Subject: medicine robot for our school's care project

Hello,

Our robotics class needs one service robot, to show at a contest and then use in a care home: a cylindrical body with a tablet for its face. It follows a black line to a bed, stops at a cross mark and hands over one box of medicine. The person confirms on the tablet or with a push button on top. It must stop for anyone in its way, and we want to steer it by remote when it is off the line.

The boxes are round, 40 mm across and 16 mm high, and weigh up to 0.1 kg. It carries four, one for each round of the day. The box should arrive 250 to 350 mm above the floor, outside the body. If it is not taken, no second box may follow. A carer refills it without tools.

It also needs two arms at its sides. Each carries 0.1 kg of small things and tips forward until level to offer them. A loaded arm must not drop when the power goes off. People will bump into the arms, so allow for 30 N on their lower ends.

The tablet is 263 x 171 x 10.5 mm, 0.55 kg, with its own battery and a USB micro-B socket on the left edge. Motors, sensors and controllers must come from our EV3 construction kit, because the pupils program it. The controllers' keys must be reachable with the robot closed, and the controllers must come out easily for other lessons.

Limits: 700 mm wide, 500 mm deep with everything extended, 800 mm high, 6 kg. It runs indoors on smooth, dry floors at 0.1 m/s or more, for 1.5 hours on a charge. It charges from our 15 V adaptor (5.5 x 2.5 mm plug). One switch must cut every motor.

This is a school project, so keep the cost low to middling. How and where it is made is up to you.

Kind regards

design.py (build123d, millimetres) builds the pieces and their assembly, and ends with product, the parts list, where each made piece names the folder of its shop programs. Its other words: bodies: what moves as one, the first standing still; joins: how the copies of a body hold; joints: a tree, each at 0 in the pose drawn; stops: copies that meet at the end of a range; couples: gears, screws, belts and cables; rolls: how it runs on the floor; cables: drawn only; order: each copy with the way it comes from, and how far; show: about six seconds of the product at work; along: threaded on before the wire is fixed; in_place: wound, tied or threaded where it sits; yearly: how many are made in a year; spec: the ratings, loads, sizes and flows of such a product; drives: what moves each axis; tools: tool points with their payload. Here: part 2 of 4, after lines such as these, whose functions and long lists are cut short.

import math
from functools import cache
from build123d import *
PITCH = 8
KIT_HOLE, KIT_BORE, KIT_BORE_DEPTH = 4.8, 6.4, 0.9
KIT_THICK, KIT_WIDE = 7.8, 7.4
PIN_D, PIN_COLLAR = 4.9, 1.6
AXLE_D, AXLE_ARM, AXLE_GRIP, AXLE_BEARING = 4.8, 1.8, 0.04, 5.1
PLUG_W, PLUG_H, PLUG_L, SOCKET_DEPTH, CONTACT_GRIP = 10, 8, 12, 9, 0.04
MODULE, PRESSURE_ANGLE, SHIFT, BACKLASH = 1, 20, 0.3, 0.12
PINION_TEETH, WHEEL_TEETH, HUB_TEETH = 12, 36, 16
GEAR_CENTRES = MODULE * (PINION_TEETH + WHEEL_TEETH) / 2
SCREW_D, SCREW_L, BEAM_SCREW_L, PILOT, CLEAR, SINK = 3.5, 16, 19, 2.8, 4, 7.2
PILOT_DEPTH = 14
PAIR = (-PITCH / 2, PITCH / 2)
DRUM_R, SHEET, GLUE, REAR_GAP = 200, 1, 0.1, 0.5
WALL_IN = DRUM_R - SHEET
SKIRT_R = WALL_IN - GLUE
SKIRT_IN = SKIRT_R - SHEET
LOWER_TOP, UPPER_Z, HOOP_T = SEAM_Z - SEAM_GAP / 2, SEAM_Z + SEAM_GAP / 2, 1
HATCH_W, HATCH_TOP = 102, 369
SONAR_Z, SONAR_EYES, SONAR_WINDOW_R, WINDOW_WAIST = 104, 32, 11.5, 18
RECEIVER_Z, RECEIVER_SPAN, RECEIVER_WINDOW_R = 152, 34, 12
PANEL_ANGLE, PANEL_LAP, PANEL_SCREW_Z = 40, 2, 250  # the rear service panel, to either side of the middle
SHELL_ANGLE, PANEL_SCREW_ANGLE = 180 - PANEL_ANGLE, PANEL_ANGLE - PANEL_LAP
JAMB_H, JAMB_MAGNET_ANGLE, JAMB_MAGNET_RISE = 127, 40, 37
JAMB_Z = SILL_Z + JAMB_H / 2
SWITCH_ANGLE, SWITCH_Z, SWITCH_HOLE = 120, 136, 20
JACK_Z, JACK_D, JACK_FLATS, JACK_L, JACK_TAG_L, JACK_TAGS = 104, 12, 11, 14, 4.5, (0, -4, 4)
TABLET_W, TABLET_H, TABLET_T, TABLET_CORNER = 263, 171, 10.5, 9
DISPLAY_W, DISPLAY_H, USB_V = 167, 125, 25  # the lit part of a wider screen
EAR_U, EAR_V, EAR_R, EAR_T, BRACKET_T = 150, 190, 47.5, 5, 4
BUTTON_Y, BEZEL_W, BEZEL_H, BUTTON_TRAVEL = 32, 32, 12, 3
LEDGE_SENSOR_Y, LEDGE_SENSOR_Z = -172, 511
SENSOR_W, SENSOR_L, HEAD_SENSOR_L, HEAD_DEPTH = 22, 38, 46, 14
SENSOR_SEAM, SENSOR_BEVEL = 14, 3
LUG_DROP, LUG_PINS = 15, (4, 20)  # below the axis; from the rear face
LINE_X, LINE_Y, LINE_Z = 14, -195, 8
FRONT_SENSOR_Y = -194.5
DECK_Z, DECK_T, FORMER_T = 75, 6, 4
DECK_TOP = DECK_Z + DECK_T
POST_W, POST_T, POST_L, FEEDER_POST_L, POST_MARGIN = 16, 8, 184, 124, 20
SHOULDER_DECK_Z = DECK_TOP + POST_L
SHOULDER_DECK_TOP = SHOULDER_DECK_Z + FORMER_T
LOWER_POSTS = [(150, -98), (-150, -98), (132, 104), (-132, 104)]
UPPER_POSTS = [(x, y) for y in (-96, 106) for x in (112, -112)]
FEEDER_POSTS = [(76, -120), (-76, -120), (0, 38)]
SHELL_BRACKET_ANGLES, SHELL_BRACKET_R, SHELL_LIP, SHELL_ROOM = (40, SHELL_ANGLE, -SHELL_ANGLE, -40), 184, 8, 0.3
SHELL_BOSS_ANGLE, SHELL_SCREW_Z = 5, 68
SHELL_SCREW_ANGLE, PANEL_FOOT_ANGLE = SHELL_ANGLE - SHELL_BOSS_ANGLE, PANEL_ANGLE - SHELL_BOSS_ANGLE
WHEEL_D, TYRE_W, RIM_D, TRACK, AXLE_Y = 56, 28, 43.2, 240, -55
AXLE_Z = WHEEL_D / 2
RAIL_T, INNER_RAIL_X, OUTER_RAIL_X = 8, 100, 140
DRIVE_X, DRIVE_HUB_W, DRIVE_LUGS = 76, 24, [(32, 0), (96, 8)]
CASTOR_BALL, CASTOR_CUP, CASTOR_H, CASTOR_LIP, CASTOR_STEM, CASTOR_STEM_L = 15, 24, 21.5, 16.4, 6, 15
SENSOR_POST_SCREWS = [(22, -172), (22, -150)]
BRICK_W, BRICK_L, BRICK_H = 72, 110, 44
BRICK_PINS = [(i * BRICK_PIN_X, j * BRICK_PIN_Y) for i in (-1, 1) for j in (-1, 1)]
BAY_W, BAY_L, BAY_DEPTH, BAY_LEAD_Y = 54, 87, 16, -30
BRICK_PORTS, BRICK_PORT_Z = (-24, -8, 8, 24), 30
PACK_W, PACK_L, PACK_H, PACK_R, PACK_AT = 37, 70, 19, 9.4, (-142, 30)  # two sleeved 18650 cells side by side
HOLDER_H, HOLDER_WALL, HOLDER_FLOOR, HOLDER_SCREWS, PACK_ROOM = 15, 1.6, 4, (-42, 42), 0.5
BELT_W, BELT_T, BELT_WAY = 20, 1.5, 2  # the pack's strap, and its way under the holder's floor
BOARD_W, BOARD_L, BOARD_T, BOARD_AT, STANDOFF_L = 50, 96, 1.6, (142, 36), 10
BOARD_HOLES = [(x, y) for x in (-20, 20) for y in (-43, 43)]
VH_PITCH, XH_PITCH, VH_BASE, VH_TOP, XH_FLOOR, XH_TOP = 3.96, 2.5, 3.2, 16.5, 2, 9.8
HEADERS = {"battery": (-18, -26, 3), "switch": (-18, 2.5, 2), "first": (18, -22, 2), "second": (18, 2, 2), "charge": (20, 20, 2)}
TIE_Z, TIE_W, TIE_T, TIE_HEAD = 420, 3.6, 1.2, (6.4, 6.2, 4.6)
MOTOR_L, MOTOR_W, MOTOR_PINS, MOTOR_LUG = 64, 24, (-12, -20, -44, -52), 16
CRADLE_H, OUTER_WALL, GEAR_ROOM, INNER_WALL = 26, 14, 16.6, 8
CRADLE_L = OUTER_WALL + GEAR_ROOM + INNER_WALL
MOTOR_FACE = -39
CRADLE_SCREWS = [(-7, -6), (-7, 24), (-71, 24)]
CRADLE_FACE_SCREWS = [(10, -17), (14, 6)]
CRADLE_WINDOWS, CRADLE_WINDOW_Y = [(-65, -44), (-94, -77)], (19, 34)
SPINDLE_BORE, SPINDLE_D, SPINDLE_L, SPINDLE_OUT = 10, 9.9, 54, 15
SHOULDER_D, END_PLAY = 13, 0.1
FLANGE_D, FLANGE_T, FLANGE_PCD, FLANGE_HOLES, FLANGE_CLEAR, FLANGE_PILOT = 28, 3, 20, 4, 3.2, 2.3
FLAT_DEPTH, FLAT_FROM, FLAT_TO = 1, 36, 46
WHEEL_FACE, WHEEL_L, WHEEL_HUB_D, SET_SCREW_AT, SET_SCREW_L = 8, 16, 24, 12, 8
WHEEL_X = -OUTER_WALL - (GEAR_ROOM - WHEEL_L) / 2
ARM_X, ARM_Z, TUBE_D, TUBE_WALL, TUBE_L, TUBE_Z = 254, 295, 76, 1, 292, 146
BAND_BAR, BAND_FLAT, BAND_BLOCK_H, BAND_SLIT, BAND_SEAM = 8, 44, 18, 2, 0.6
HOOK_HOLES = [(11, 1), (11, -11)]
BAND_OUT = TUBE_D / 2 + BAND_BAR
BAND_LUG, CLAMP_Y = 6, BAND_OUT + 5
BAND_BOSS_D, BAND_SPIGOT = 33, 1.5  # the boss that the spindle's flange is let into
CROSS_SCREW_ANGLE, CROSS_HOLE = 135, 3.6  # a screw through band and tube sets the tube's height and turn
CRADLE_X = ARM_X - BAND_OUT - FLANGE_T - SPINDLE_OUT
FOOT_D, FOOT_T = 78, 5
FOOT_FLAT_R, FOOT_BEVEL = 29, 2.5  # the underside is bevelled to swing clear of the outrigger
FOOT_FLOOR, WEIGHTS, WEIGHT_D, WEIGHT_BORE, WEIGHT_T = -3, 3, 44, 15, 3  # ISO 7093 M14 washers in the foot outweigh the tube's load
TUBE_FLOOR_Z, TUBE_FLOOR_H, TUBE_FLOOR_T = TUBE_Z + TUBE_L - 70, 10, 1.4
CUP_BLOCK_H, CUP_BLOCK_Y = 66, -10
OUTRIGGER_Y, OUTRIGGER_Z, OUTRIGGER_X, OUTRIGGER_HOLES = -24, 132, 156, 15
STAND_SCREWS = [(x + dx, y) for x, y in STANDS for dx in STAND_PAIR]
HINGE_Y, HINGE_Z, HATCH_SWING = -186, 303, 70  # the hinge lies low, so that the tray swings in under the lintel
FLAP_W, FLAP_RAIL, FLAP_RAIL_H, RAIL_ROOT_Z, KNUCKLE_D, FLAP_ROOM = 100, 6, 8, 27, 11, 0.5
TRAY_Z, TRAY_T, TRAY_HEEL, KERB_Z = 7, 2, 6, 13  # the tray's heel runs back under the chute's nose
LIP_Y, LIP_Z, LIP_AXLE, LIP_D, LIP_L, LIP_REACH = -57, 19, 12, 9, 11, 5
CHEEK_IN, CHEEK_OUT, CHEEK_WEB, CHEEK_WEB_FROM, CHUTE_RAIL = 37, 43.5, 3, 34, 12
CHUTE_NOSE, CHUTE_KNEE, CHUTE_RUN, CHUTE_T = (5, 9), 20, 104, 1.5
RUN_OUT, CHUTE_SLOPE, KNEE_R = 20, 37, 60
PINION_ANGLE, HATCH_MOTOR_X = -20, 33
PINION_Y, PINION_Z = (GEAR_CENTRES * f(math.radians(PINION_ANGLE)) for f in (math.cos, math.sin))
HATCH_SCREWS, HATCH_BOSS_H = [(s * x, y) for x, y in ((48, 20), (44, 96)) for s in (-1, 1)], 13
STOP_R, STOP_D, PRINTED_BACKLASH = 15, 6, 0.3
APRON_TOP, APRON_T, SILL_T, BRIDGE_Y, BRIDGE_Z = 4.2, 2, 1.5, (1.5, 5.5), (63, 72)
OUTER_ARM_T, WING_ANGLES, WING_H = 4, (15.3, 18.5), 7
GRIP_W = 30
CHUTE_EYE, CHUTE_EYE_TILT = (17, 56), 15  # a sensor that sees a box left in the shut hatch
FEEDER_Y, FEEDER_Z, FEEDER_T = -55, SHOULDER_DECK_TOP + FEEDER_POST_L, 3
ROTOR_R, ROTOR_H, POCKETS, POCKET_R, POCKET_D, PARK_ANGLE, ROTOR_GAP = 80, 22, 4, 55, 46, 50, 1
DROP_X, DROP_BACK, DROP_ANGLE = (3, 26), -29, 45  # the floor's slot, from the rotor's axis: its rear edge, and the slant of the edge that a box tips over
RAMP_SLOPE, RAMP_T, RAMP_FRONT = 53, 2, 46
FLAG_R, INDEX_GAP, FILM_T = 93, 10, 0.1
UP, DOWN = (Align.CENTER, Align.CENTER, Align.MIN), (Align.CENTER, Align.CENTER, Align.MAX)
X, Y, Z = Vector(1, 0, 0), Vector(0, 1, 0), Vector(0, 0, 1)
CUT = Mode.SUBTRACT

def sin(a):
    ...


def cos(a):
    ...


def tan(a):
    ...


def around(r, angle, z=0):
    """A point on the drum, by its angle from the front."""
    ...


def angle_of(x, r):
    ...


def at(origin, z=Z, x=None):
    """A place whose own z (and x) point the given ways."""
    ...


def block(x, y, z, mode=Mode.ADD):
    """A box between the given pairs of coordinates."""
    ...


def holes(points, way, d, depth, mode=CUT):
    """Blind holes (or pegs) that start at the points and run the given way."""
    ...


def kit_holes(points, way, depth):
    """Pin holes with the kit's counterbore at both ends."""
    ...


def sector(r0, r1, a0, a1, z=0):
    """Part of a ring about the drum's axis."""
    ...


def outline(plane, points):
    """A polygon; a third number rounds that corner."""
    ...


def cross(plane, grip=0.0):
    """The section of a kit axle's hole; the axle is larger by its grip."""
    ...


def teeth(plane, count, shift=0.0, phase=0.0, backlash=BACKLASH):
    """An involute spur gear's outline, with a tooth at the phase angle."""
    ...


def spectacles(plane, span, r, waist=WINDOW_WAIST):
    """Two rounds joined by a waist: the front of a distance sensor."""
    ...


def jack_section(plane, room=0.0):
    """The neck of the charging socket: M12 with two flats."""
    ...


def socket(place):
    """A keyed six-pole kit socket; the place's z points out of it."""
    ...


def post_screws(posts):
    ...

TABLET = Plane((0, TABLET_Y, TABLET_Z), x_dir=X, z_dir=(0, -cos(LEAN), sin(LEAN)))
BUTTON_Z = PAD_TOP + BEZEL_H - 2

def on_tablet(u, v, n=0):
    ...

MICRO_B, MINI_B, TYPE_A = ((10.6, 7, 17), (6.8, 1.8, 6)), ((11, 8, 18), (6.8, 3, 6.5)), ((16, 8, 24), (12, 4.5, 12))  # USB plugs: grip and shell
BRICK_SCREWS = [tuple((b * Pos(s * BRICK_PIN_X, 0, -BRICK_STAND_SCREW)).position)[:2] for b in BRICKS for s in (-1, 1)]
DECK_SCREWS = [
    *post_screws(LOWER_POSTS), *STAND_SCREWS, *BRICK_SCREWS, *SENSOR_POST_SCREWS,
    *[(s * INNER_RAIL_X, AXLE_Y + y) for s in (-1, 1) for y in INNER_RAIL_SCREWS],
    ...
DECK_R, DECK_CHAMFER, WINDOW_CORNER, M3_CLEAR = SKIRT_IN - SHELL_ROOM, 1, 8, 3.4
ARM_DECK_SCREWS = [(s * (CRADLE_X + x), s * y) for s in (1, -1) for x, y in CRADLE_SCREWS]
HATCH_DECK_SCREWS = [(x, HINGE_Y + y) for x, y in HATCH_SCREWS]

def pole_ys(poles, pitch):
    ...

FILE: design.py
def make_power_board():
    with BuildPart() as board:
        with BuildSketch():
            Rectangle(BOARD_W, BOARD_L)
            with Locations(*BOARD_HOLES):
                Circle(1.6, mode=CUT)
            for name, (x, y, poles) in HEADERS.items():
                pitch, hole = (XH_PITCH, 1) if name == "charge" else (VH_PITCH, 1.7)
                with Locations(*[(x, y + dy) for dy in pole_ys(poles, pitch)]):
                    Circle(hole / 2, mode=CUT)
        extrude(amount=BOARD_T)
    return board.part


# ======== Geared drive
FLANGE_SCREWS = [(FLANGE_PCD / 2 * cos(a), FLANGE_PCD / 2 * sin(a)) for a in range(45, 360, 360 // FLANGE_HOLES)]


def motor_seat(motor, depth):
    """The four pin holes that hold a medium motor in the given place."""
    pins, down = [(motor * Pos(x, MOTOR_LUG, -MOTOR_W / 2)).position for x in MOTOR_PINS], -Plane(motor).z_dir
    holes(pins, down, KIT_HOLE, depth)
    holes(pins, down, KIT_BORE, KIT_BORE_DEPTH)


def make_gear_cradle():
    side = [(-14, -CRADLE_H), (32, -CRADLE_H), (32, 12, 8), (-14, 12, 10)]
    with BuildPart() as cradle:
        extrude(outline(Plane.YZ, side), amount=CRADLE_L, dir=-X)
        block((-OUTER_WALL, INNER_WALL - CRADLE_L), (-15, 33), (4 - CRADLE_H, 13), CUT)
        pad = [(-CRADLE_L, 16), (-CRADLE_L, 32), (MOTOR_FACE - 6, 45), (MOTOR_FACE - 58, 45, 3), (MOTOR_FACE - 58, 16, 3)]
        extrude(outline(Plane.XY.offset(-CRADLE_H), pad), amount=CRADLE_H - MOTOR_W / 2, dir=Z)
        for x in CRADLE_WINDOWS:
            block(x, CRADLE_WINDOW_Y, (-CRADLE_H, 0), CUT)
        holes([(0, 0, 0)], -X, SPINDLE_BORE, CRADLE_L)
        chamfer([e for e in cradle.edges().filter_by(GeomType.CIRCLE) if abs(e.radius - SPINDLE_BORE / 2) < 0.01 and e.arc_center.X > -0.1], 0.5)
        holes([(0, GEAR_CENTRES, 0)], -X, AXLE_BEARING, CRADLE_L)
        motor_seat(Pos(MOTOR_FACE, GEAR_CENTRES), CRADLE_H - MOTOR_W / 2)
        holes([(x, y, -CRADLE_H) for x, y in CRADLE_SCREWS], Z, PILOT, PILOT_DEPTH)
        holes([(0, y, z) for y, z in CRADLE_FACE_SCREWS], -X, PILOT, OUTER_WALL)
    return cradle.part


SHOULDER_L = SPINDLE_OUT - END_PLAY  # the shoulder stops on the cradle's face
SPINDLE_PROFILE = [(0, -FLANGE_T), (FLANGE_D / 2, -FLANGE_T), (FLANGE_D / 2, 0), (SHOULDER_D / 2, 0), (SHOULDER_D / 2, SHOULDER_L), (SPINDLE_D / 2, SHOULDER_L),
                   (SPINDLE_D / 2, SPINDLE_L - 0.8), (SPINDLE_D / 2 - 0.8, SPINDLE_L), (0, SPINDLE_L)]


def make_spindle():
    with BuildPart() as spindle:
        revolve(outline(Plane.XZ, SPINDLE_PROFILE), Axis.Z)
        block((-5, 5), (SPINDLE_D / 2 - FLAT_DEPTH, 6), (FLAT_FROM, FLAT_TO), CUT)  # flat for the set screw
        holes(FLANGE_SCREWS, -Z, FLANGE_CLEAR, FLANGE_T)
    return spindle.part


def make_gear_wheel():
    with BuildPart() as wheel:
        extrude(teeth(Plane.XY, WHEEL_TEETH, -SHIFT), amount=WHEEL_FACE, dir=Z)
        Cylinder(WHEEL_HUB_D / 2, WHEEL_L, align=UP)
        Cylinder(SPINDLE_BORE / 2, WHEEL_L, align=UP, mode=CUT)
        holes([(0, 0, SET_SCREW_AT)], Y, 3, WHEEL_HUB_D / 2)  # M3
    return wheel.part


# ======== Hatch and feeder
FLAP_IN, TRAY_FRONT, RAIL_END = FLAP_W / 2 - FLAP_RAIL, LIP_Y + AXLE_D / 2 - TRAY_T, LIP_Y + LIP_REACH
STOP_HALF = angle_of((STOP_D + 0.1) / 2, STOP_R)
STOP_ANGLE = 90 - HATCH_SWING - STOP_HALF
CHUTE_W, CHUTE_BEND = 2 * CHEEK_IN - 0.4, CHUTE_SLOPE - RUN_OUT
RUN_OUT_L, SLOPE_L = (CHUTE_KNEE - CHUTE_NOSE[0]) / cos(RUN_OUT), (CHUTE_RUN - CHUTE_KNEE) / cos(CHUTE_SLOPE)
HATCH_MOTOR = Pos(HATCH_MOTOR_X, PINION_Y, PINION_Z) * Rot(-90, 0, 0)  # lug down, so that it pulls off its pins toward the rear
CHUTE_SENSOR = at((0, *CHUTE_EYE), (0, cos(CHUTE_EYE_TILT), -sin(CHUTE_EYE_TILT)), -X)


def chute_z(y):
    """The chute's face behind its knee."""
    return CHUTE_NOSE[1] + RUN_OUT_L * sin(RUN_OUT) + (y - CHUTE_KNEE) * tan(CHUTE_SLOPE)


def chute_band(plane, depths, margin=0):
    """A strip that follows the chute between two depths under its face; the plane's x runs up the run-out from the nose."""
    end = SLOPE_L - margin
    over, under = ([(margin, -d), (RUN_OUT_L + d * tan(CHUTE_BEND / 2), -d, KNEE_R + d),
                    (RUN_OUT_L + end * cos(CHUTE_BEND) + d * sin(CHUTE_BEND), end * sin(CHUTE_BEND) - d * cos(CHUTE_BEND))] for d in depths)
    return outline(plane, over + under[::-1])


def leaning(origin, angle):
    """A plane across the hinge's axis, whose x rises toward the rear by the angle."""
    return Plane(origin, x_dir=(0, cos(angle), sin(angle)), z_dir=X)


def drum_plate(r, half, back, z):
    """A level plate that reaches from a radius of the drum back to y = back."""
    with BuildSketch(Plane.XY.offset(z)) as plate:
        with Locations((0, -HINGE_Y)):
            Circle(r)
        with Locations((0, back)):
            Rectangle(2 * half, r, align=(Align.CENTER, Align.MAX), mode=Mode.INTERSECT)
    return plate.sketch


def make_hatch_cradle():
    """Two cheeks, which are the chute's rails and the hatch's bearings, joined by the apron, the motor's seat and a bridge behind the lintel."""
    foot, hem, lintel, top = SHOULDER_DECK_TOP - HINGE_Z, UPPER_Z - HINGE_Z, HATCH_TOP + FLAP_ROOM - HINGE_Z, FEEDER_Z - 1 - HINGE_Z
    (front, back), boss, seat, post = BRIDGE_Y, foot + HATCH_BOSS_H, PINION_Y - MOTOR_W / 2, 13
    knee = CHUTE_RUN - (chute_z(CHUTE_RUN) + CHUTE_RAIL - top) / tan(CHUTE_SLOPE)
    # the cheek's front edge is hollowed for the shut tray's kerb
    cheek = [(-6.5, APRON_TOP), (-6.5, hem), (6, foot), (CHUTE_RUN, foot), (CHUTE_RUN, top), (knee, top), (CHUTE_KNEE, chute_z(CHUTE_KNEE) + CHUTE_RAIL), (post, chute_z(CHUTE_KNEE) + CHUTE_RAIL),
             (post, BRIDGE_Z[1]), (front, BRIDGE_Z[1]), (front, lintel), (back, lintel), (back, 26), (11.6, 9), (1, APRON_TOP)]
    light = [(y, z, 4) for y, z in ((40, foot + 8), (CHUTE_RUN - 16, foot + 8), (CHUTE_RUN - 16, chute_z(CHUTE_RUN - 16) - 12), (40, chute_z(40) - 12))]
    arm_in = FLAP_IN + KIT_THICK + FLAP_ROOM
    arm = [(-3, hem + WING_H), (-3, hem), (10, foot), (26, foot), (26, boss), (12, boss), (3, hem + WING_H)]
    ear = [(14, boss), (26, boss), (PINION_Y + 8, PINION_Z + 6.5, 6), (PINION_Y - 8, PINION_Z + 6.5, 6)]
    drum_axis = Axis((0, -HINGE_Y, hem), Z)
    wing = [(SKIRT_IN - 2.4, 0), (WALL_IN - SHELL_ROOM, 0), (WALL_IN - SHELL_ROOM, WING_H - 3), (SKIRT_IN - 0.8, WING_H), (SKIRT_IN - 2.4, WING_H)]
    tab = [(CHUTE_SENSOR * Pos(-KIT_THICK / 2, SENSOR_L - k, -LUG_DROP)).position for k in LUG_PINS]
    with BuildPart() as cradle:
        # soffit behind the lintel; its chamfer leads the cover on
        extrude(drum_plate(WALL_IN - FLAP_ROOM, HATCH_W / 2 + 1, back, lintel), amount=APRON_T)
        chamfer(cradle.edges().filter_by(GeomType.CIRCLE).sort_by(Axis.Z)[-1], 1)
        # apron and sill under the tray
        extrude(drum_plate(SKIRT_IN - 0.4, CHEEK_OUT, front, hem), amount=APRON_TOP - hem)
        extrude(drum_plate(SKIRT_IN - 0.4 - APRON_T, CHEEK_OUT, front, hem), amount=APRON_TOP - SILL_T - hem, mode=CUT)
        block((-GRIP_W / 2, GRIP_W / 2), (-20, front), (hem, APRON_TOP - SILL_T), CUT)  # a finger hooks the door's top edge here
        for s in (-1, 1):
            plane = Plane.YZ.offset(s * CHEEK_IN)
            extrude(outline(plane, cheek), amount=CHEEK_OUT - CHEEK_IN, dir=X * s)
            holes([(s * CHEEK_IN, 0, 0)], X * s, 12.4, CHEEK_OUT - CHEEK_IN, Mode.ADD)
            block((s * (CHEEK_IN + CHEEK_WEB), s * CHEEK_OUT), (CHEEK_WEB_FROM, CHUTE_RUN), (foot, top), CUT)
            extrude(outline(plane, light), amount=CHEEK_WEB, dir=X * s, mode=CUT)
            extrude(chute_band(leaning((s * CHEEK_IN, *CHUTE_NOSE), RUN_OUT), (CHUTE_T, CHUTE_T + 3), 4), amount=3, dir=X * -s)  # ledge
            block((s * CHEEK_OUT, s * arm_in), (14, 26), (foot, boss))
            extrude(outline(Plane.YZ.offset(s * arm_in), arm), amount=OUTER_ARM_T, dir=X * s)
        for a in (WING_ANGLES[0], -WING_ANGLES[1]):  # wings back the upper wall's corners beside the hatch
            revolve(outline(Plane(drum_axis.position, x_dir=around(1, a), z_dir=around(1, a).cross(Z)), wing), drum_axis, WING_ANGLES[1] - WING_ANGLES[0])
        extrude(outline(Plane.YZ.offset(arm_in), ear), amount=OUTER_ARM_T, dir=X)  # the pinion's outer bearing and axial stop
        block((LIP_L - FLAP_W / 2 + 1, FLAP_W / 2 - LIP_L - 1), BRIDGE_Y, BRIDGE_Z)  # the shut tray's lip lies against this bridge
        extrude(outline(leaning(tab[0], 90 - CHUTE_EYE_TILT), [(-27, -3.7), (5, -3.7, 2), (5, 5, 4), (-27, 5)]), amount=PITCH + 0.5, dir=X)  # holds the chute's sensor
        kit_holes(tab, X, PITCH + 0.5)
        block((-CHEEK_IN, CHEEK_IN), (seat - PITCH - 1, seat), (PINION_Z - MOTOR_LUG - 5, PINION_Z - MOTOR_LUG + 7))
        motor_seat(HATCH_MOTOR, PITCH + 1)
        block((-CHEEK_IN, CHEEK_IN), (CHUTE_RUN - 3, CHUTE_RUN), (foot, foot + 10))
        holes([(x, y, foot) for x, y in HATCH_SCREWS[2:]], Z, 11, HATCH_BOSS_H, Mode.ADD)
        holes([(x, y, foot) for x, y in HATCH_SCREWS], Z, PILOT, HATCH_BOSS_H)
        holes([(-CHEEK_OUT, 0, 0)], X, AXLE_BEARING, 2 * CHEEK_OUT)
        holes([(CHEEK_IN, PINION_Y, PINION_Z)], X, AXLE_BEARING, arm_in + OUTER_ARM_T - CHEEK_IN)
        holes([(-CHEEK_IN, PINION_Y, PINION_Z)], -X, 15, CHEEK_OUT - CHEEK_IN)  # the motor's plug passes
        holes([(-CHEEK_OUT, STOP_R * cos(STOP_ANGLE), STOP_R * sin(STOP_ANGLE))], -X, STOP_D, 5, Mode.ADD)  # the stop both ways
    return cradle.part


def make_chute_floor():
    """Bent hot at its knee, so that a box runs out flat onto the tray. Its PTFE tape and the tray's are left off."""
    with BuildPart() as floor:
        extrude(chute_band(Plane.YZ, (0, CHUTE_T)), amount=CHUTE_W / 2, both=True)
    return floor.part


def ramp_body(inset):
    """A wedge on the chute's left side, whose face falls away under the slot's slanted edge."""
    top, way = FEEDER_Z - 0.5 - HINGE_Z, Vector(sin(DROP_ANGLE), -cos(DROP_ANGLE))
    edge, normal = Vector(DROP_X[0], FEEDER_Y + DROP_BACK - HINGE_Y, top), way * sin(RAMP_SLOPE) + Z * cos(RAMP_SLOPE)
    side = [(RAMP_FRONT, chute_z(RAMP_FRONT) + GLUE), (edge.Y, chute_z(edge.Y) + GLUE), (edge.Y, top), (RAMP_FRONT, top)]
    with BuildPart() as body:
        extrude(outline(Plane.YZ.offset(GLUE + inset - CHEEK_IN), side), amount=2 * CHEEK_IN, dir=X)
        split(bisect_by=Plane(edge - normal * inset, z_dir=normal), keep=Keep.BOTTOM)
        if inset:
            split(bisect_by=Plane.XY.offset(top - inset), keep=Keep.BOTTOM)
    return body.part


def make_chute_ramp():
    """Catches a box as it tips, and lays it flat on the chute."""
    with BuildPart() as ramp:
        add(ramp_body(0))
        add(ramp_body(RAMP_T), mode=CUT)
    return ramp.part


def make_hatch_flap():
    """A tray between two side plates, which close the opening when it is shut. The right plate ends in a gear sector; the left one and its finger meet the stop."""
    under, rail_top, lip_seat, knuckle = TRAY_Z - TRAY_T, LIP_Z + FLAP_RAIL_H / 2, LIP_Z - LIP_D / 2 - 0.3, KNUCKLE_D / 2
    side = [(0, -knuckle), (0, RAIL_ROOT_Z), (RAIL_END, rail_top), (RAIL_END, lip_seat), (TRAY_FRONT, lip_seat), (TRAY_FRONT, under)]
    pocket = [(-6, TRAY_Z, 1), (-6, RAIL_ROOT_Z - FLAP_RAIL_H, 1), (RAIL_END + 2, rail_top - FLAP_RAIL_H, 1), (RAIL_END + 2, TRAY_Z, 1)]
    kerb = [(CHEEK_IN, TRAY_FRONT), (FLAP_IN, TRAY_FRONT), (FLAP_IN, -TRAY_HEEL), (CHEEK_IN + 3, -TRAY_HEEL), (CHEEK_IN, -2 * TRAY_HEEL)]
    finger = [(0, 0), (STOP_R + 2, 0), (STOP_R + 2, -4, 1), (0, -knuckle)]
    with BuildPart() as flap:
        with BuildSketch(Plane.YZ.offset(FLAP_IN)):
            add(teeth(Plane.XY, WHEEL_TEETH, -SHIFT, PINION_ANGLE, PRINTED_BACKLASH))
            add(outline(Plane.XY, [(0, 0), *[(40 * cos(PINION_ANGLE + a), 40 * sin(PINION_ANGLE + a)) for a in (-15, 50, 115)]]), mode=Mode.INTERSECT)
        extrude(amount=FLAP_RAIL, dir=X)
        extrude(outline(leaning((-FLAP_IN, 0, 0), STOP_ANGLE - STOP_HALF), finger), amount=FLAP_RAIL, dir=-X)
        block((-FLAP_IN, FLAP_IN), (TRAY_FRONT, -TRAY_HEEL), (under, TRAY_Z))
        block((FLAP_ROOM - CHEEK_IN, CHEEK_IN - FLAP_ROOM), (-TRAY_HEEL, TRAY_HEEL), (under, TRAY_Z))
        for half, z in ((FLAP_IN, lip_seat), (FLAP_W / 2 - LIP_L - FLAP_ROOM, LIP_Z - AXLE_D / 2 - 0.3)):  # an upstand closes the tray under the lip's axle
            block((-half, half), (TRAY_FRONT, TRAY_FRONT + TRAY_T), (under, z))
        for s in (-1, 1):
            extrude(outline(Plane.XY.offset(TRAY_Z), [(s * x, y) for x, y in kerb]), amount=KERB_Z - TRAY_Z, dir=Z)
            extrude(outline(Plane.YZ.offset(s * FLAP_IN), side), amount=FLAP_RAIL, dir=X * s)
            extrude(outline(Plane.YZ.offset(s * FLAP_W / 2), pocket), amount=FLAP_RAIL - TRAY_T, dir=X * -s, mode=CUT)
            holes([(s * FLAP_IN, 0, 0)], X * s, KNUCKLE_D, FLAP_RAIL, Mode.ADD)
            holes([(s * (FLAP_IN + FLAP_RAIL / 2), RAIL_END, LIP_Z)], Y, 3.2, 7)
        holes([(-FLAP_W / 2, 0, 0)], X, KIT_HOLE, FLAP_W)
    return flap.part


def make_lip_end():
    """Holds the lip axle on a rail's end; z runs outward along the axle, from the rail's inner face."""
    inner = FLAP_RAIL - LIP_L
    with BuildPart() as end:
        holes([(0, 0, inner)], Z, LIP_D, LIP_L, Mode.ADD)
        block((0, LIP_REACH), (-FLAP_RAIL_H / 2, FLAP_RAIL_H / 2), (0, FLAP_RAIL))
        holes([(LIP_REACH, 0, FLAP_RAIL / 2)], X, 3, 6, Mode.ADD)
        extrude(cross(Plane.XY.offset(inner)), amount=LIP_AXLE * PITCH / 2 - FLAP_IN - inner, mode=CUT)
    return end.part


FEEDER_SCREWS = [*post_screws([(x, y - FEEDER_Y) for x, y in FEEDER_POSTS]), *[(-y, -z) for y, z in CRADLE_FACE_SCREWS]]


def make_feeder_floor():
    """Its slot is open to the front, so that no edge stands over a box on its way down."""
    (left, right), reach = DROP_X, ROTOR_R + DROP_BACK
    slot = [(left, DROP_BACK), (left - reach / tan(DROP_ANGLE), -ROTOR_R), (right, -ROTOR_R - 1), (right, DROP_BACK, 3)]
    with BuildPart() as floor:
        with BuildSketch():
            Circle(ROTOR_R)
            add(outline(Plane.XY, [(89, -76, 8), (89, -54, 8), (66, -30), (-66, -30), (-89, -54, 8), (-89, -76, 8)]))
            add(outline(Plane.XY, [(-11, 0), (11, 0), (11, 102, 6), (-11, 102, 6)]))
            Circle(SHOULDER_D / 2 + 0.5, mode=CUT)
            add(outline(Plane.XY, slot), mode=CUT)
        extrude(amount=FEEDER_T, dir=Z)
        with Locations(*[(x, y, FEEDER_T) for x, y in FEEDER_SCREWS]):
            CounterSinkHole(CLEAR / 2, SINK / 2, counter_sink_angle=90)
    return floor.part


ROTOR_HUB, ROTOR_Z = SPINDLE_OUT - FEEDER_T - ROTOR_GAP, FEEDER_Z + FEEDER_T + ROTOR_GAP
INDEX = Vector(FEEDER_POSTS[2][0] + PAIR[1] + LUG_DROP, FEEDER_POSTS[2][1] - (POST_T + PIN_COLLAR + KIT_THICK) / 2, ROTOR_Z - INDEX_GAP)  # the index sensor's eye
INDEX_ANGLE = 90 + math.degrees(math.atan2(INDEX.Y - FEEDER_Y, INDEX.X))


def make_feeder_rotor():
    """Four open pockets push pill boxes, 40 across and 16 high, round to the slot. It is parked when a flag's edge comes over the index sensor."""
    step = 360 / POCKETS
    with BuildPart() as rotor:
        Cylinder(ROTOR_R, 2, align=UP)
        for k in range(POCKETS):
            extrude(sector(ROTOR_R - 1, FLAG_R, INDEX_ANGLE + (k - 0.5) * step, INDEX_ANGLE + k * step), amount=1.2, dir=Z)
        Cylinder(POCKET_R - POCKET_D / 2 - 1, 4, align=UP)
        Cylinder(FLANGE_D / 2 + 2, ROTOR_HUB, align=UP)
        with PolarLocations(POCKET_R, POCKETS, PARK_ANGLE):
            Cylinder(POCKET_D / 2 + 1.6, ROTOR_H, align=UP)
            Cylinder(POCKET_D / 2, ROTOR_H, align=UP, mode=CUT)
        Cylinder(SHOULDER_D / 2 + 0.2, ROTOR_HUB, align=UP, mode=CUT)
        holes(FLANGE_SCREWS, Z, FLANGE_PILOT, ROTOR_HUB)
    return rotor.part


def make_flag_film():
    """Colours the underside of one flag, so that the index sensor tells the pockets apart."""
    with BuildPart() as film:
        extrude(sector(ROTOR_R, FLAG_R, INDEX_ANGLE - 180 / POCKETS, INDEX_ANGLE), amount=FILM_T, dir=-Z)
    return film.part


# ======== Arms; x runs outward from the tube's axis
def octagon(half, flat):
    return [(sx * a, sy * b) for sx, sy, order in ((1, 1, 1), (-1, 1, -1), (-1, -1, 1), (1, -1, -1)) for a, b in ((half, flat / 2), (flat / 2, half))[::order]]


BAND_MID = BAND_OUT - BAND_BAR / 2
CROSS_WAY, BAND_CORNER = Vector(cos(CROSS_SCREW_ANGLE), sin(CROSS_SCREW_ANGLE)), (BAND_OUT + BAND_FLAT / 2) * cos(45)


def make_arm_band():
    with BuildPart() as band:
        extrude(outline(Plane.XY, octagon(BAND_OUT, BAND_FLAT)), amount=BAND_BAR / 2, both=True)
        extrude(outline(Plane.XY, [(-BAND_FLAT / 2, -BAND_OUT, 3), (BAND_FLAT / 2, -BAND_OUT, 3), (BAND_FLAT / 2, -TUBE_D / 2, 3), (-BAND_FLAT / 2, -TUBE_D / 2, 3)]), amount=BAND_BLOCK_H / 2, both=True)
        holes([(-BAND_OUT - BAND_SPIGOT, 0, 0)], X, BAND_BOSS_D, 2 * BAND_BAR, Mode.ADD)
        holes([(-BAND_OUT, 0, 0)], -X, FLANGE_D + 0.3, BAND_SPIGOT)
        Cylinder(TUBE_D / 2, BAND_BOSS_D + 1, mode=CUT)  # the bore is round, so that it grips the thin tube
        holes([CROSS_WAY * BAND_CORNER], -CROSS_WAY, PILOT, SCREW_L)
        block((-BAND_SLIT / 2 - BAND_LUG, BAND_SLIT / 2 + BAND_LUG), (BAND_OUT, CLAMP_Y + 4.5), (-BAND_BAR / 2, BAND_BAR / 2))  # clamp lugs
        block((-BAND_SLIT / 2, BAND_SLIT / 2), (0, CLAMP_Y + 5), (-BAND_BAR, BAND_BAR), CUT)
        holes([(-10, CLAMP_Y, 0)], X, M3_CLEAR, 20)
        kit_holes([(x, -BAND_MID, -BAND_BLOCK_H / 2) for x in (-PITCH, PITCH)], Z, BAND_BLOCK_H)
        holes([*[(BAND_MID, k * PITCH, -BAND_BAR / 2) for k in range(-2, 3)], *[(-BAND_MID, s * 2.5 * PITCH, -BAND_BAR / 2) for s in (-1, 1)]], Z, KIT_HOLE, BAND_BAR)
        for y in PAIR:  # seams of the link in the middle of the outer bar
            with BuildSketch(Plane.XZ.offset(y)):
                with Locations((BAND_MID - BAND_SEAM, 0)):
                    Rectangle(BAND_BAR + 2 * BAND_SEAM, BAND_BAR)
                    Rectangle(BAND_BAR, BAND_BAR - 2 * BAND_SEAM, mode=CUT)
            extrude(amount=BAND_SEAM / 2, both=True, mode=CUT)
        holes([(-BAND_OUT, y, z) for y, z in FLANGE_SCREWS], X, FLANGE_PILOT, 2 * BAND_BAR)
    return band.part


def make_arm_tube():
    with BuildPart() as tube:
        Cylinder(TUBE_D / 2, TUBE_L, align=UP)
        Cylinder(TUBE_D / 2 - TUBE_WALL, TUBE_L, align=UP, mode=CUT)
        holes([(0, 0, ARM_Z - TUBE_Z)], X, CROSS_HOLE, TUBE_D)
    return tube.part

def make_arm_foot():
    spigot, stop = TUBE_D / 2 - TUBE_WALL - GLUE, OUTRIGGER_Y + PITCH / 2
    with BuildPart() as foot:
        revolve(outline(Plane.XZ, [(0, -FOOT_T), (FOOT_FLAT_R, -FOOT_T), (FOOT_D / 2, FOOT_BEVEL - FOOT_T), (FOOT_D / 2, 0), (spigot, 0), (spigot, 7), (spigot - 0.8, 8), (spigot - 2, 8),
                                   (spigot - 2, -1), (FOOT_FLAT_R, FOOT_FLOOR), (0, FOOT_FLOOR)]), Axis.Z)
        holes([(0, 0, FOOT_FLOOR)], Z, WEIGHT_BORE - 0.4, WEIGHTS * WEIGHT_T + 1, Mode.ADD)  # centres the counterweights
        chamfer(foot.edges().filter_by(GeomType.CIRCLE).sort_by(SortBy.RADIUS)[:2].sort_by(Axis.Z)[-1], 0.6)
        block((-8, 8), (stop + 0.05, stop + 4), (OUTRIGGER_Z - 1 - TUBE_Z, -FOOT_T))  # meets the outrigger
    return foot.part


def make_tube_floor():
    """Keeps what the tube carries within a finger's reach of its mouth."""
    r = TUBE_D / 2 - TUBE_WALL - GLUE
    with BuildPart() as floor:
        Cylinder(r, TUBE_FLOOR_H, align=DOWN)
        chamfer(floor.edges().group_by(Axis.Z)[-1], 0.6)
        holes([(0, 0, -TUBE_FLOOR_T)], -Z, 2 * (r - TUBE_FLOOR_T), TUBE_FLOOR_H)
    return floor.part


def make_cup_block():
    """Fills the front of the tube's cup, so that a load stands over the pivot or behind it."""
    with BuildPart() as filler:
        Cylinder(TUBE_D / 2 - TUBE_WALL - GLUE, CUP_BLOCK_H, align=UP)
        block((-TUBE_D, TUBE_D), (CUP_BLOCK_Y, TUBE_D), (0, CUP_BLOCK_H), CUT)
    return filler.part


def make_band_key():
    with BuildPart() as key:
        with BuildSketch(Plane.XZ):
            SlotCenterPoint((-PITCH, -PITCH / 2), (0, -PITCH / 2), PITCH)
            SlotCenterPoint((0, -1.5 * PITCH), (0, -PITCH / 2), KIT_WIDE)
            with Locations(*[(-k * PITCH, -PITCH / 2) for k in (0, 2)], *[(0, -(k + 0.5) * PITCH) for k in (1, 2)]):
                Circle(KIT_HOLE / 2, mode=CUT)
        extrude(amount=KIT_WIDE / 2, both=True)
        holes([(-PITCH, 0, 0)], Z, KIT_HOLE - 0.2, PITCH, Mode.ADD)
    return key.part


def make_band_hook():
    """Sits on the left band's outer bar; x runs outward."""
    with BuildPart() as hook:
        extrude(outline(Plane.XZ, [(-4, 0), (4.3, 0), (4.3, -18, 3), (24, -18, 3), (24, -7, 3), (18, -7), (18, 7, 3), (-4, 7, 3)]), amount=PITCH / 2, both=True)
        holes([(x, -PITCH / 2, z) for x, z in HOOK_HOLES], Y, KIT_HOLE, PITCH)
        holes([(0, 0, 0)], -Z, KIT_HOLE - 0.2, PITCH - 1, Mode.ADD)
    return hook.part


# ======== Bought kit parts; their cases are drawn to the faces that mate
def pin(below):
    """A friction pin with its collar at z = 0."""
    with BuildPart() as body:
        holes([(0, 0, 0.2 - below)], Z, PIN_D, below + PITCH - 0.4, Mode.ADD)
        chamfer(body.edges().filter_by(GeomType.CIRCLE), 0.3)
        Cylinder(2.95, PIN_COLLAR)
        Cylinder(1.6, 2 * (below + PITCH), mode=CUT)
    return body.part


def axle(modules):
    with BuildPart() as rod:
        extrude(cross(Plane.XY, AXLE_GRIP), amount=modules * PITCH - 0.2)
    return rod.part


def make_spacer_beam():
    with BuildPart() as spacer:
        with BuildSketch():
            SlotCenterToCenter(2 * PITCH, KIT_WIDE)
        extrude(amount=PITCH)
        kit_holes([(k * PITCH, 0, 0) for k in (-1, 0, 1)], Z, PITCH)
    return spacer.part


def make_bush():
    with BuildPart() as bush:
        revolve(outline(Plane.XZ, [(0, 0), (3.6, 0), (3.6, 1.6), (2.9, 1.6), (2.9, 6.2), (3.6, 6.2), (3.6, KIT_THICK), (0, KIT_THICK)]), Axis.Z)
        extrude(cross(Plane.XY), amount=KIT_THICK, mode=CUT)
    return bush.part


def make_tag():
    with BuildPart() as tag:
        Cylinder(KIT_WIDE / 2, 2 * PITCH + 2, align=UP)
        kit_holes([(0, 0, 0)], Z, 2 * PITCH + 2)
    return tag.part


def kit_gear(count, shift=0.0, phase=0.0, lightening=0):
    with BuildPart() as gear:
        extrude(teeth(Plane.XY, count, shift, phase), amount=KIT_THICK, dir=Z)
        extrude(cross(Plane.XY), amount=KIT_THICK, mode=CUT)
        if lightening:
            with PolarLocations(lightening, 4, 45):
                Cylinder(lightening * 0.3, KIT_THICK, align=UP, mode=CUT)
    return gear.part


def make_pinion():  # the bevels on both faces are left off
    return kit_gear(PINION_TEETH, SHIFT, 180 / PINION_TEETH)


def make_hub_gear():
    return kit_gear(HUB_TEETH, lightening=4.4)


def make_bevel_gear():
    tip = MODULE * (WHEEL_TEETH / 2 + 1)
    with BuildPart() as gear:
        add(kit_gear(WHEEL_TEETH, lightening=PITCH))
        revolve(outline(Plane.XZ, [(0, 0), (tip - 2, 0), (tip + 0.2, 2.2), (tip + 0.2, KIT_THICK - 2.2), (tip - 2, KIT_THICK), (0, KIT_THICK)]), Axis.Z, mode=Mode.INTERSECT)
    return gear.part


def make_plug():
    with BuildPart() as plug:
        block((-PLUG_W / 2, PLUG_W / 2), (-(PLUG_H + CONTACT_GRIP) / 2, (PLUG_H + CONTACT_GRIP) / 2), (-SOCKET_DEPTH, PLUG_L - SOCKET_DEPTH))
        block((0, 4), (0, PLUG_H / 2 + 1.5), (-SOCKET_DEPTH, PLUG_L - SOCKET_DEPTH))
    return plug.part


def make_rim():
    half, hub = TYRE_W / 2 - 1, (OUTER_RAIL_X - INNER_RAIL_X - RAIL_T) / 2 - 0.4
    section = [(0, hub), (4.5, hub), (4.5, 2), (RIM_D / 2 - 2, 2), (RIM_D / 2 - 2, half), (RIM_D / 2, half)]
    with BuildPart() as rim:
        revolve(outline(Plane.XZ, section + [(r, -z) for r, z in section[::-1]]), Axis.Z)
        with PolarLocations(12, 6):
            Cylinder(3.5, TYRE_W, mode=CUT)
        extrude(cross(Plane.XY), amount=hub, both=True, mode=CUT)
    return rim.part


def make_tyre():
    r, half = WHEEL_D / 2, TYRE_W / 2
    section = [(r, 4), (r - 1, 4), (r - 1, 5.5), (r, 5.5), (r, half, 3), (RIM_D / 2, half)]
    with BuildPart() as tyre:
        revolve(outline(Plane.XZ, section + [(p[0], -p[1], *p[2:]) for p in section[::-1]]), Axis.Z)
    return tyre.part


DRIVE_SOCKET = at((0, 92, 26), Y, X)


def make_large_motor():
    """The hub's axis is x, and the body lies toward +y."""
    half = DRIVE_HUB_W / 2
    with BuildPart() as motor:
        extrude(outline(Plane.YZ, [(-13, -12, 11), (26, -6), (44, -14), (44, 22), (20, 13), (-13, 13, 11)]), amount=half - 4, both=True)
        extrude(outline(Plane.YZ, [(40, -8), (48, -16), (84, -16), (92, -8), (92, 34, 2), (52, 34), (40, 22)]), amount=19, both=True)
        for y, z in DRIVE_LUGS:
            block((-half, half), (y - 4, y + 4), (z - 12, z + 12))
        kit_holes([(-half, y, z + k * PITCH) for y, z in DRIVE_LUGS for k in (-1, 0, 1)], X, DRIVE_HUB_W)
        holes([(-half, 0, 0)], X, 14.2, DRIVE_HUB_W)
        socket(DRIVE_SOCKET)
    return motor.part


def make_large_motor_hub():
    half = DRIVE_HUB_W / 2
    with BuildPart() as hub:
        revolve(outline(Plane.XZ, [(0, -half), (11.5, -half), (11.5, 3.8 - half), (7, 3.8 - half), (7, half - 3.8), (11.5, half - 3.8), (11.5, half), (0, half)]), Axis.Z)
        for s in (-1, 1):
            holes([(PITCH * cos(a), PITCH * sin(a), s * half) for a in range(0, 360, 90)], Z * -s, KIT_HOLE, 3)
        extrude(cross(Plane.XY), amount=half, both=True, mode=CUT)
    return hub.part


MOTOR_SOCKET = at((-MOTOR_L, 0, 0), -X, Z)


def make_medium_motor():
    """The output faces +x; the motor lies on its side, with its pin lug toward +y."""
    half = MOTOR_W / 2
    with BuildPart() as motor:
        block((-MOTOR_L, 0), (-half, half), (-half, half))
        chamfer(motor.edges().filter_by(Axis.X).group_by(Axis.Y)[0], 3)
        for x in (MOTOR_PINS[:2], MOTOR_PINS[2:]):
            block((x[0] + 4, x[1] - 4), (half, MOTOR_LUG + 4), (-half, half))
        kit_holes([(x, MOTOR_LUG, -half) for x in MOTOR_PINS], Z, MOTOR_W)
        holes([(0, 0, 0)], -X, 8.2, 11)
        holes([(-9, 0, 0)], -X, 11.2, 2.2)
        socket(MOTOR_SOCKET)
    return motor.part


def make_medium_motor_output():
    with BuildPart() as output:
        Cylinder(4, 11, align=DOWN)
        holes([(0, 0, -9.1)], -Z, 11, 2, Mode.ADD)
        extrude(cross(Plane.XY), amount=-PITCH, mode=CUT)
    return output.part


def sensor_socket(length):
    return at((0, length, 0), Y, X)


def sensor_body(length):
    """A sensor looks along -y from y = 0; its pin lug is below and its socket behind."""
    half = SENSOR_W / 2
    with BuildPart() as body:
        block((-half, half), (0, length), (-half, half))
        chamfer(body.edges().filter_by(Axis.Y), 1.5)
        block((-KIT_THICK / 2, KIT_THICK / 2), (length - 3 * PITCH, length), (-LUG_DROP - 3.7, -half))
        kit_holes([(-KIT_THICK / 2, length - (k + 0.5) * PITCH, -LUG_DROP) for k in range(3)], X, KIT_THICK)
        socket(sensor_socket(length))
    return body.part


def make_colour_sensor():
    half = SENSOR_W / 2
    with BuildPart() as sensor:
        add(sensor_body(SENSOR_L))
        holes([(0, 0, 0)], Y, 12, 2)
        with BuildSketch(Plane.XZ.offset(-SENSOR_SEAM)):  # seam between the front cap and the case
            Rectangle(SENSOR_W, SENSOR_W)
            RectangleRounded(SENSOR_W - 1, SENSOR_W - 1, 2.5, mode=CUT)
        extrude(amount=0.5, mode=CUT)
        for s in (-1, 1):
            bevel = [(s * half, SENSOR_L), (s * (half - SENSOR_BEVEL), SENSOR_L), (s * half, SENSOR_L - SENSOR_BEVEL)]
            extrude(outline(Plane.XY, bevel), amount=half, both=True, mode=CUT)
    return sensor.part


def disc(d, height):
    with BuildPart() as part:
        Cylinder(d / 2, height, align=UP)
    return part.part


def make_ultrasonic_sensor():
    with BuildPart() as sensor:
        add(sensor_body(HEAD_SENSOR_L))
        block((-12, 12), (0, HEAD_DEPTH), (-12, 12), CUT)
        extrude(spectacles(Plane.XZ, SONAR_EYES, 11), amount=HEAD_DEPTH, dir=Y)
        holes([(s * SONAR_EYES / 2, 0, 0) for s in (-1, 1)], Y, 17, 3)
    return sensor.part


def make_ultrasonic_eye():
    with BuildPart() as eye:
        Cylinder(8.5, 3, align=UP)
        holes([(0, 0, 3)], -Z, 11, 1)
    return eye.part


def make_infrared_receiver():
    with BuildPart() as sensor:
        add(sensor_body(HEAD_SENSOR_L))
        block((-12, 12), (0, HEAD_DEPTH), (-12, 12), CUT)
        extrude(spectacles(Plane.XZ, RECEIVER_SPAN, 11, 20), amount=HEAD_DEPTH, dir=Y)
    return sensor.part


def make_touch_sensor():
    with BuildPart() as sensor:
        add(sensor_body(SENSOR_L))
        holes([(0, 0, 0)], Y, 8.2, 2)
        holes([(0, 2, 0)], Y, 11.2, 2 + BUTTON_TRAVEL)
    return sensor.part


def make_touch_plunger():
    with BuildPart() as plunger:
        holes([(0, 0, -4)], Z, 8, 10, Mode.ADD)
        holes([(0, 0, -4)], Z, 11, 2, Mode.ADD)
        extrude(cross(Plane.XY.offset(-2)), amount=PITCH, mode=CUT)
    return plunger.part


def brick_port(end, k):
    """Sensor ports are in the lower end (-1), motor ports in the upper."""
    return at((BRICK_PORTS[k], end * BRICK_L / 2, BRICK_PORT_Z), Y * end, X * -end)


PC_PORT, HOST_PORT = at((0, BRICK_L / 2, 16), Y, X), at((-BRICK_W / 2, 4, 24), -X, Y)  # USB mini-B and type A


def make_controller():
    with BuildPart() as brick:
        Box(BRICK_W, BRICK_L, BRICK_H, align=UP)
        chamfer(brick.edges().group_by(Axis.Z)[-1], 2)
        block((-31, 31), (8, 52), (BRICK_H, BRICK_H + 4))
        block((-24, 24), (15, 46), (BRICK_H + 3, BRICK_H + 4), CUT)  # display
        with BuildSketch(Plane.XY.offset(BRICK_H)):  # four arrow keys round the centre key, and the back key
            with Locations((0, -14)):
                RegularPolygon(14, 8, major_radius=False, rotation=22.5)
                SlotOverall(42, 10)
                Rectangle(12, 12, mode=CUT)
                for a in (45, -45):
                    Rectangle(40, 1, rotation=a, mode=CUT)
                RectangleRounded(9, 9, 1.5)
            add(outline(Plane.XY, [(-27, 0), (-15, 0), (-12, 3), (-12, 7), (-27, 7)]))
        extrude(amount=1.5)
        block((-BRICK_W / 2, BRICK_W / 2), (-38.3, -37.7), (BRICK_H - 0.5, BRICK_H), CUT)  # seam of the end cap
        holes([(x, y, 0) for x, y in BRICK_PINS], Z, KIT_HOLE, PITCH + 0.5)
        holes([(x, y, 0) for x, y in BRICK_PINS], Z, KIT_BORE, KIT_BORE_DEPTH)
        for end in (-1, 1):
            for k in range(4):
                socket(brick_port(end, k))
        for port, (_, shell) in ((PC_PORT, MINI_B), (HOST_PORT, TYPE_A)):
            with Locations(port):
                Box(*shell, align=DOWN, mode=CUT)
        block((-BRICK_W / 2, 3 - BRICK_W / 2), (-24, -12), (23.3, 24.7), CUT)  # card slot
        for k in range(4):
            block((BRICK_W / 2 - 1, BRICK_W / 2), (4 * k - 12, 4 * k - 10), (19, 31), CUT)  # speaker
        Box(BAY_W, BAY_L, BAY_DEPTH, align=UP, mode=CUT)  # bay for six AA cells
    return brick.part


def make_bay_adapter():
    """Six dummy AA cells in one block; the stand keeps it on the bay's contacts, and the supply leads enter its back."""
    with BuildPart() as adapter:
        Box(BAY_W - 0.2, BAY_L - 0.2, BAY_DEPTH, align=UP)
        fillet(adapter.edges().filter_by(Axis.Y).group_by(Axis.Z)[-1], 7)
    return adapter.part


def vh_header(poles):
    """JST VH: square posts on a base, and a wall that the plug's latch hooks."""
    half = poles * VH_PITCH / 2
    with BuildPart() as header:
        block((-2, 4.8), (-half, half), (0, VH_BASE))
        block((-3.7, -2), (1.2 - half, half - 1.2), (0, 9.4))
        with Locations(*[(0, y, VH_BASE) for y in pole_ys(poles, VH_PITCH)]):
            Box(1.14, 1.14, 7.7, align=UP)
            Box(1.14, 1.14, VH_BASE + 3.7, align=DOWN)
    return header.part


def vh_plug(poles):
    half = poles * VH_PITCH / 2
    with BuildPart() as plug:
        block((-1.9, 4.5), (-half, half), (VH_BASE, VH_TOP))
        extrude(outline(Plane.XZ, [(-1.9, 10), (-1.9, 12), (-4.2, 12), (-4.8, 16), (-5.8, 16), (-5, 6), (-3.9, 6), (-3.9, 10)]), amount=2, both=True)  # latch
        with Locations(*[(0, y, VH_BASE) for y in pole_ys(poles, VH_PITCH)]):
            Box(1.14 - CONTACT_GRIP, 1.14 - CONTACT_GRIP, 8, align=UP, mode=CUT)
    return plug.part


def make_charge_header():
    """JST XH: a shroud with a keyway."""
    with BuildPart() as header:
        block((-2.35, 3.4), (-3.7, 3.7), (0, 7))
        block((-1.5, 2.6), (-2.9, 2.9), (XH_FLOOR, 7), CUT)
        block((-2.35, 0), (-1, 1), (XH_FLOOR, 7), CUT)
        with Locations(*[(0, y, 0) for y in pole_ys(2, XH_PITCH)]):
            Box(0.64, 0.64, 3.4, align=DOWN)
    return header.part


def make_charge_plug():
    with BuildPart() as plug:
        block((-1.5, 2.6), (-2.9 - CONTACT_GRIP / 2, 2.9 + CONTACT_GRIP / 2), (XH_FLOOR, XH_TOP))
        block((-2.2, 0), (-0.9, 0.9), (XH_FLOOR, XH_TOP))
    return plug.part


def make_battery_pack():
    with BuildPart() as pack:
        Box(PACK_W, PACK_L, PACK_H, align=UP)
        fillet(pack.edges().filter_by(Axis.Y), PACK_R)
    return pack.part


def make_battery_strap():  # the lap of hooks on loops is left off
    def loop(t):
        w, foot, top = PACK_W / 2 + t, BELT_WAY - t, HOLDER_FLOOR + PACK_H + t
        return outline(Plane.XZ, [(-w, foot, 1 + t), (w, foot, 1 + t), (w, top, PACK_R + t), (-w, top, PACK_R + t)])

    with BuildPart() as strap:
        extrude(loop(BELT_T), amount=BELT_W / 2, both=True)
        extrude(loop(0), amount=BELT_W / 2, both=True, mode=CUT)
    return strap.part


def make_counterweight():
    with BuildPart() as washer:
        Cylinder(WEIGHT_D / 2, WEIGHT_T, align=UP)
        Cylinder(WEIGHT_BORE / 2, WEIGHT_T, align=UP, mode=CUT)
    return washer.part


def make_castor_cup():
    middle = CASTOR_BALL / 2 - CASTOR_H
    mouth = math.sqrt(CASTOR_BALL ** 2 / 4 - (middle + CASTOR_LIP) ** 2)
    with BuildPart() as cup:
        revolve(outline(Plane.XZ, [(0, 0), (CASTOR_CUP / 2, 0, CASTOR_CUP * 0.12), (CASTOR_CUP / 2, middle), (mouth + 1, -CASTOR_LIP), (0, -CASTOR_LIP)]), Axis.Z)
        with Locations((0, 0, middle)):
            Sphere(CASTOR_BALL / 2 + 0.1, mode=CUT)
        Cylinder(CASTOR_STEM / 2, CASTOR_STEM_L, align=UP)
        chamfer(cup.edges().group_by(Axis.Z)[-1], CASTOR_STEM / 10)
    return cup.part


def make_castor_ball():
    with BuildPart() as ball:
        with Locations((0, 0, CASTOR_BALL / 2 - CASTOR_H)):
            Sphere(CASTOR_BALL / 2)
    return ball.part


SWITCH_DEPTH, SWITCH_TAB_L, ROCKER_R, ROCKER_TIP = 14, 8, 8.3, 10


def make_switch_body():
    r = SWITCH_HOLE / 2 - 0.15
    with BuildPart() as body:
        Cylinder(11.5, 2, align=UP)
        fillet(body.edges().group_by(Axis.Z)[-1], 1)
        Cylinder(r, SWITCH_DEPTH, align=DOWN)
        for s in (-1, 1):  # sprung wings
            wing = [(r - 1, -SHEET - 0.2), (r + 0.15, -SHEET - 0.2), (r + 0.9, -2.9), (r - 0.2, 1 - SWITCH_DEPTH), (r - 1, 1 - SWITCH_DEPTH)]
            extrude(outline(Plane.XZ, [(s * x, z) for x, z in wing]), amount=2.5, both=True)
        Sphere(ROCKER_R + 0.2, mode=CUT)
        with Locations((0, -3.5, -SWITCH_DEPTH), (0, 3.5, -SWITCH_DEPTH)):
            Box(4.8, 0.8, SWITCH_TAB_L, align=DOWN)
    return body.part


def make_switch_rocker():
    with BuildPart() as rocker:
        with Locations(Rot(ROCKER_TIP, 0, 0)):
            Sphere(ROCKER_R)
            with Locations((0, 0, -ROCKER_R / 2)):
                Box(20, 20, 10, align=DOWN, mode=CUT)
            for side, align in ((1, Align.MIN), (-1, Align.MAX)):
                with Locations(Location((0, 0, 1.8), (side * ROCKER_TIP, 0, 0))):
                    Box(25, 25, 17, align=(Align.CENTER, align, Align.MIN), mode=CUT)
    return rocker.part


def make_charging_socket():
    with BuildPart() as body:
        extrude(jack_section(Plane.XY), amount=-JACK_L)
        Cylinder(6.9, 2, align=UP)
        chamfer(body.edges().group_by(Axis.Z)[-1], 0.5)
        holes([(0, 0, 2)], -Z, 6.3, 10)
    return body.part


def make_socket_contacts():
    with BuildPart() as metal:
        holes([(0, 0, -8)], Z, 2.45, 9, Mode.ADD)
        fillet(metal.edges().group_by(Axis.Z)[-1], 0.3 * 2.45)
        with Locations(*[(0, y, -JACK_L) for y in JACK_TAGS]):
            Box(2.2, 0.4, JACK_TAG_L, align=DOWN)
        holes([(0, y - 1, -JACK_L - 0.65 * JACK_TAG_L) for y in JACK_TAGS], Y, 0.56 * 2.2, 2)
    return metal.part


JACK_PANEL, JACK_NUT_H = 2, 4.3


def make_socket_nut():
    with BuildPart() as nut:
        with BuildSketch(Plane.XY.offset(-JACK_PANEL)):
            RegularPolygon(7, 6, major_radius=False, rotation=30)
            Circle(JACK_D / 2 + 0.02, mode=CUT)
        extrude(amount=-JACK_NUT_H)
    return nut.part


def make_cable_tie():
    """Closed round a post, with the leads against the post's face."""
    r = math.hypot(POST_W, POST_T) / 2
    with BuildPart() as tie:
        with BuildSketch(Plane.XZ):
            Circle(r + TIE_T)
            Rectangle(r + TIE_T, r + TIE_T, align=Align.MAX)
            Circle(r, mode=CUT)
            Rectangle(r, r, align=Align.MAX, mode=CUT)
        extrude(amount=TIE_W / 2, both=True)
        with Locations((-r - TIE_T / 2, 0, -r)):
            Box(*TIE_HEAD, align=DOWN)
    return tie.part


# ======== Bought fasteners; a screw's shank points to -z
def screw(d, length, head_d, head_h, tip=0.0, sunk=False):
    shank = [(0, -length), (0.35 if tip else d / 2 - 0.3, -length), (d / 2, (tip or 0.3) - length)]
    head = [(d / 2, (d - head_d) / 2), (head_d / 2, 0), (0, 0)] if sunk else [(d / 2, 0), (head_d / 2, 0), (head_d / 2, head_h * 0.6), (head_d * 0.34, head_h), (0, head_h)]
    with BuildPart() as body:
        revolve(outline(Plane.XZ, shank + head), Axis.Z)
        with Locations((0, 0, head_h)):
            Box(d, 0.8, 1.4, align=DOWN, mode=CUT)
            Box(0.8, d, 1.4, align=DOWN, mode=CUT)
    return body.part


def cap_screw(d, length, head_d, key):
    with BuildPart() as body:
        Cylinder(d / 2, length, align=DOWN)
        if head_d:
            Cylinder(head_d / 2, d, align=UP)
        with BuildSketch(Plane.XY.offset(d if head_d else 0)):
            RegularPolygon(key / 2, 6, major_radius=False)
        extrude(amount=-0.6 * d, mode=CUT)
    return body.part


def lock_nut(d, flats, height, over_all):
    with BuildPart() as body:
        with BuildSketch():
            RegularPolygon(flats / 2, 6, major_radius=False)
        extrude(amount=height)
        Cylinder(flats / 2 - 0.15, over_all, align=UP)
        Cylinder(d / 2, over_all, align=UP, mode=CUT)
    return body.part


def make_standoff():
    with BuildPart() as standoff:
        Cylinder(3.245, STANDOFF_L, align=UP)
        chamfer(standoff.edges().filter_by(GeomType.CIRCLE), 0.44)
        with BuildSketch():
            RegularPolygon(2.75, 6, major_radius=False, rotation=30)
            Circle(1.5, mode=CUT)
        extrude(amount=STANDOFF_L, mode=Mode.INTERSECT)
    return standoff.part


# ======== Where the units stand
SIDES = (1, -1)
ARM_DRIVES = [at((s * CRADLE_X, 0, ARM_Z), Z, X * s) for s in SIDES]
FEEDER_DRIVE = at((0, FEEDER_Y, FEEDER_Z), -Y, Z)
DRIVES = [*ARM_DRIVES, FEEDER_DRIVE]
HINGE = Pos(0, HINGE_Y, HINGE_Z)
MOTORS = [*[d * Pos(MOTOR_FACE, GEAR_CENTRES, 0) for d in DRIVES], HINGE * HATCH_MOTOR]
ALONG = at((0, 0, 0), X, Y)
PINION_AXES = [*[m * ALONG for m in MOTORS[:3]], MOTORS[3] * ALONG * Rot(0, 0, PINION_ANGLE + 90)]
PINION_AT = WHEEL_X - WHEEL_FACE - MOTOR_FACE
INWARD = at((0, 0, 0), -X, -Y)
SPINDLES = [d * Pos(SPINDLE_OUT, 0, 0) * INWARD for d in DRIVES]
GEAR_WHEELS = [d * Pos(WHEEL_X, 0, 0) * INWARD for d in DRIVES]
BANDS = [at((s * ARM_X, 0, ARM_Z), Z * s, X * s) for s in SIDES]
HOOK = at((-ARM_X - BAND_MID, 0, ARM_Z + BAND_BAR / 2), Z, -X)
DRIVE_MOTORS = [Pos(s * DRIVE_X, AXLE_Y, AXLE_Z) for s in SIDES]
COLOUR_SENSORS = [*[at((s * LINE_X, LINE_Y, LINE_Z), -Y, X) for s in SIDES], at((0, LEDGE_SENSOR_Y, LEDGE_SENSOR_Z), -Z, -X), at(INDEX, X, -Y), HINGE * CHUTE_SENSOR]
SONAR, RECEIVER = Pos(0, FRONT_SENSOR_Y, SONAR_Z), Pos(0, FRONT_SENSOR_Y, RECEIVER_Z)
TOUCH = at((0, BUTTON_Y, BUTTON_Z), -Y, -X)
EARS = [TABLET.location * Pos(s * EAR_U, EAR_V, -TABLET_T) for s in SIDES]
SWITCH = at(around(SKIRT_R, SWITCH_ANGLE, SWITCH_Z), around(1, SWITCH_ANGLE))
JACK = at(around(SKIRT_R, SWITCH_ANGLE, JACK_Z), around(1, SWITCH_ANGLE))
TIES = [at((x, y, TIE_Z), -Y, X) for x, y in (*UPPER_POSTS[2:], UPPER_POSTS[1])]
USB_PLUG = at(on_tablet(-TABLET_W / 2, USB_V, -4.5), -X, TABLET.y_dir)
BOARD = Pos(*BOARD_AT, DECK_TOP + STANDOFF_L)
WIRE_PLUGS = {name: BOARD * Pos(x, y, BOARD_T) for name, (x, y, _) in HEADERS.items()}
POWER_PLUGS = [WIRE_PLUGS[name] for name in ("switch", "first", "second")]
MAGNET_SPOTS = [(s * JAMB_MAGNET_ANGLE, JAMB_Z + k * JAMB_MAGNET_RISE) for s in SIDES for k in (-1, 1)]
OUTWARD = [X * s for s in SIDES]


def on_deck(points, z, way):
    return [at((x, y, z), way) for x, y in points]


# Screws, pins and plugs, by the step that fits them
UNDER_DECK = post_screws(LOWER_POSTS) + STAND_SCREWS + BRICK_SCREWS + SENSOR_POST_SCREWS + [(PACK_AT[0], PACK_AT[1] + y) for y in HOLDER_SCREWS]
SCREWS = {
    "over deck": on_deck([p for p in DECK_SCREWS if p not in UNDER_DECK], DECK_TOP, Z),
    "under deck": on_deck(UNDER_DECK, DECK_Z, -Z),
    "under shoulder deck": on_deck(post_screws(UPPER_POSTS + FEEDER_POSTS) + ARM_DECK_SCREWS + HATCH_DECK_SCREWS, SHOULDER_DECK_Z, -Z),
    "over shoulder deck": on_deck(post_screws(LOWER_POSTS), SHOULDER_DECK_TOP, Z),
    **{f"{name} {k}": [at(around(r, s * a, z), around(1, s * a))] for k, s in enumerate(SIDES) for name, r, a, z in (
        ("skirt", SKIRT_R, SHELL_SCREW_ANGLE, SHELL_SCREW_Z), ("panel foot", SKIRT_R, 180 - PANEL_FOOT_ANGLE, SHELL_SCREW_Z), ("panel top", DRUM_R, 180 - PANEL_SCREW_ANGLE, PANEL_SCREW_Z))},
    **{f"band {k}": [b * at(CROSS_WAY * BAND_CORNER, CROSS_WAY)] for k, b in enumerate(BANDS)},
}
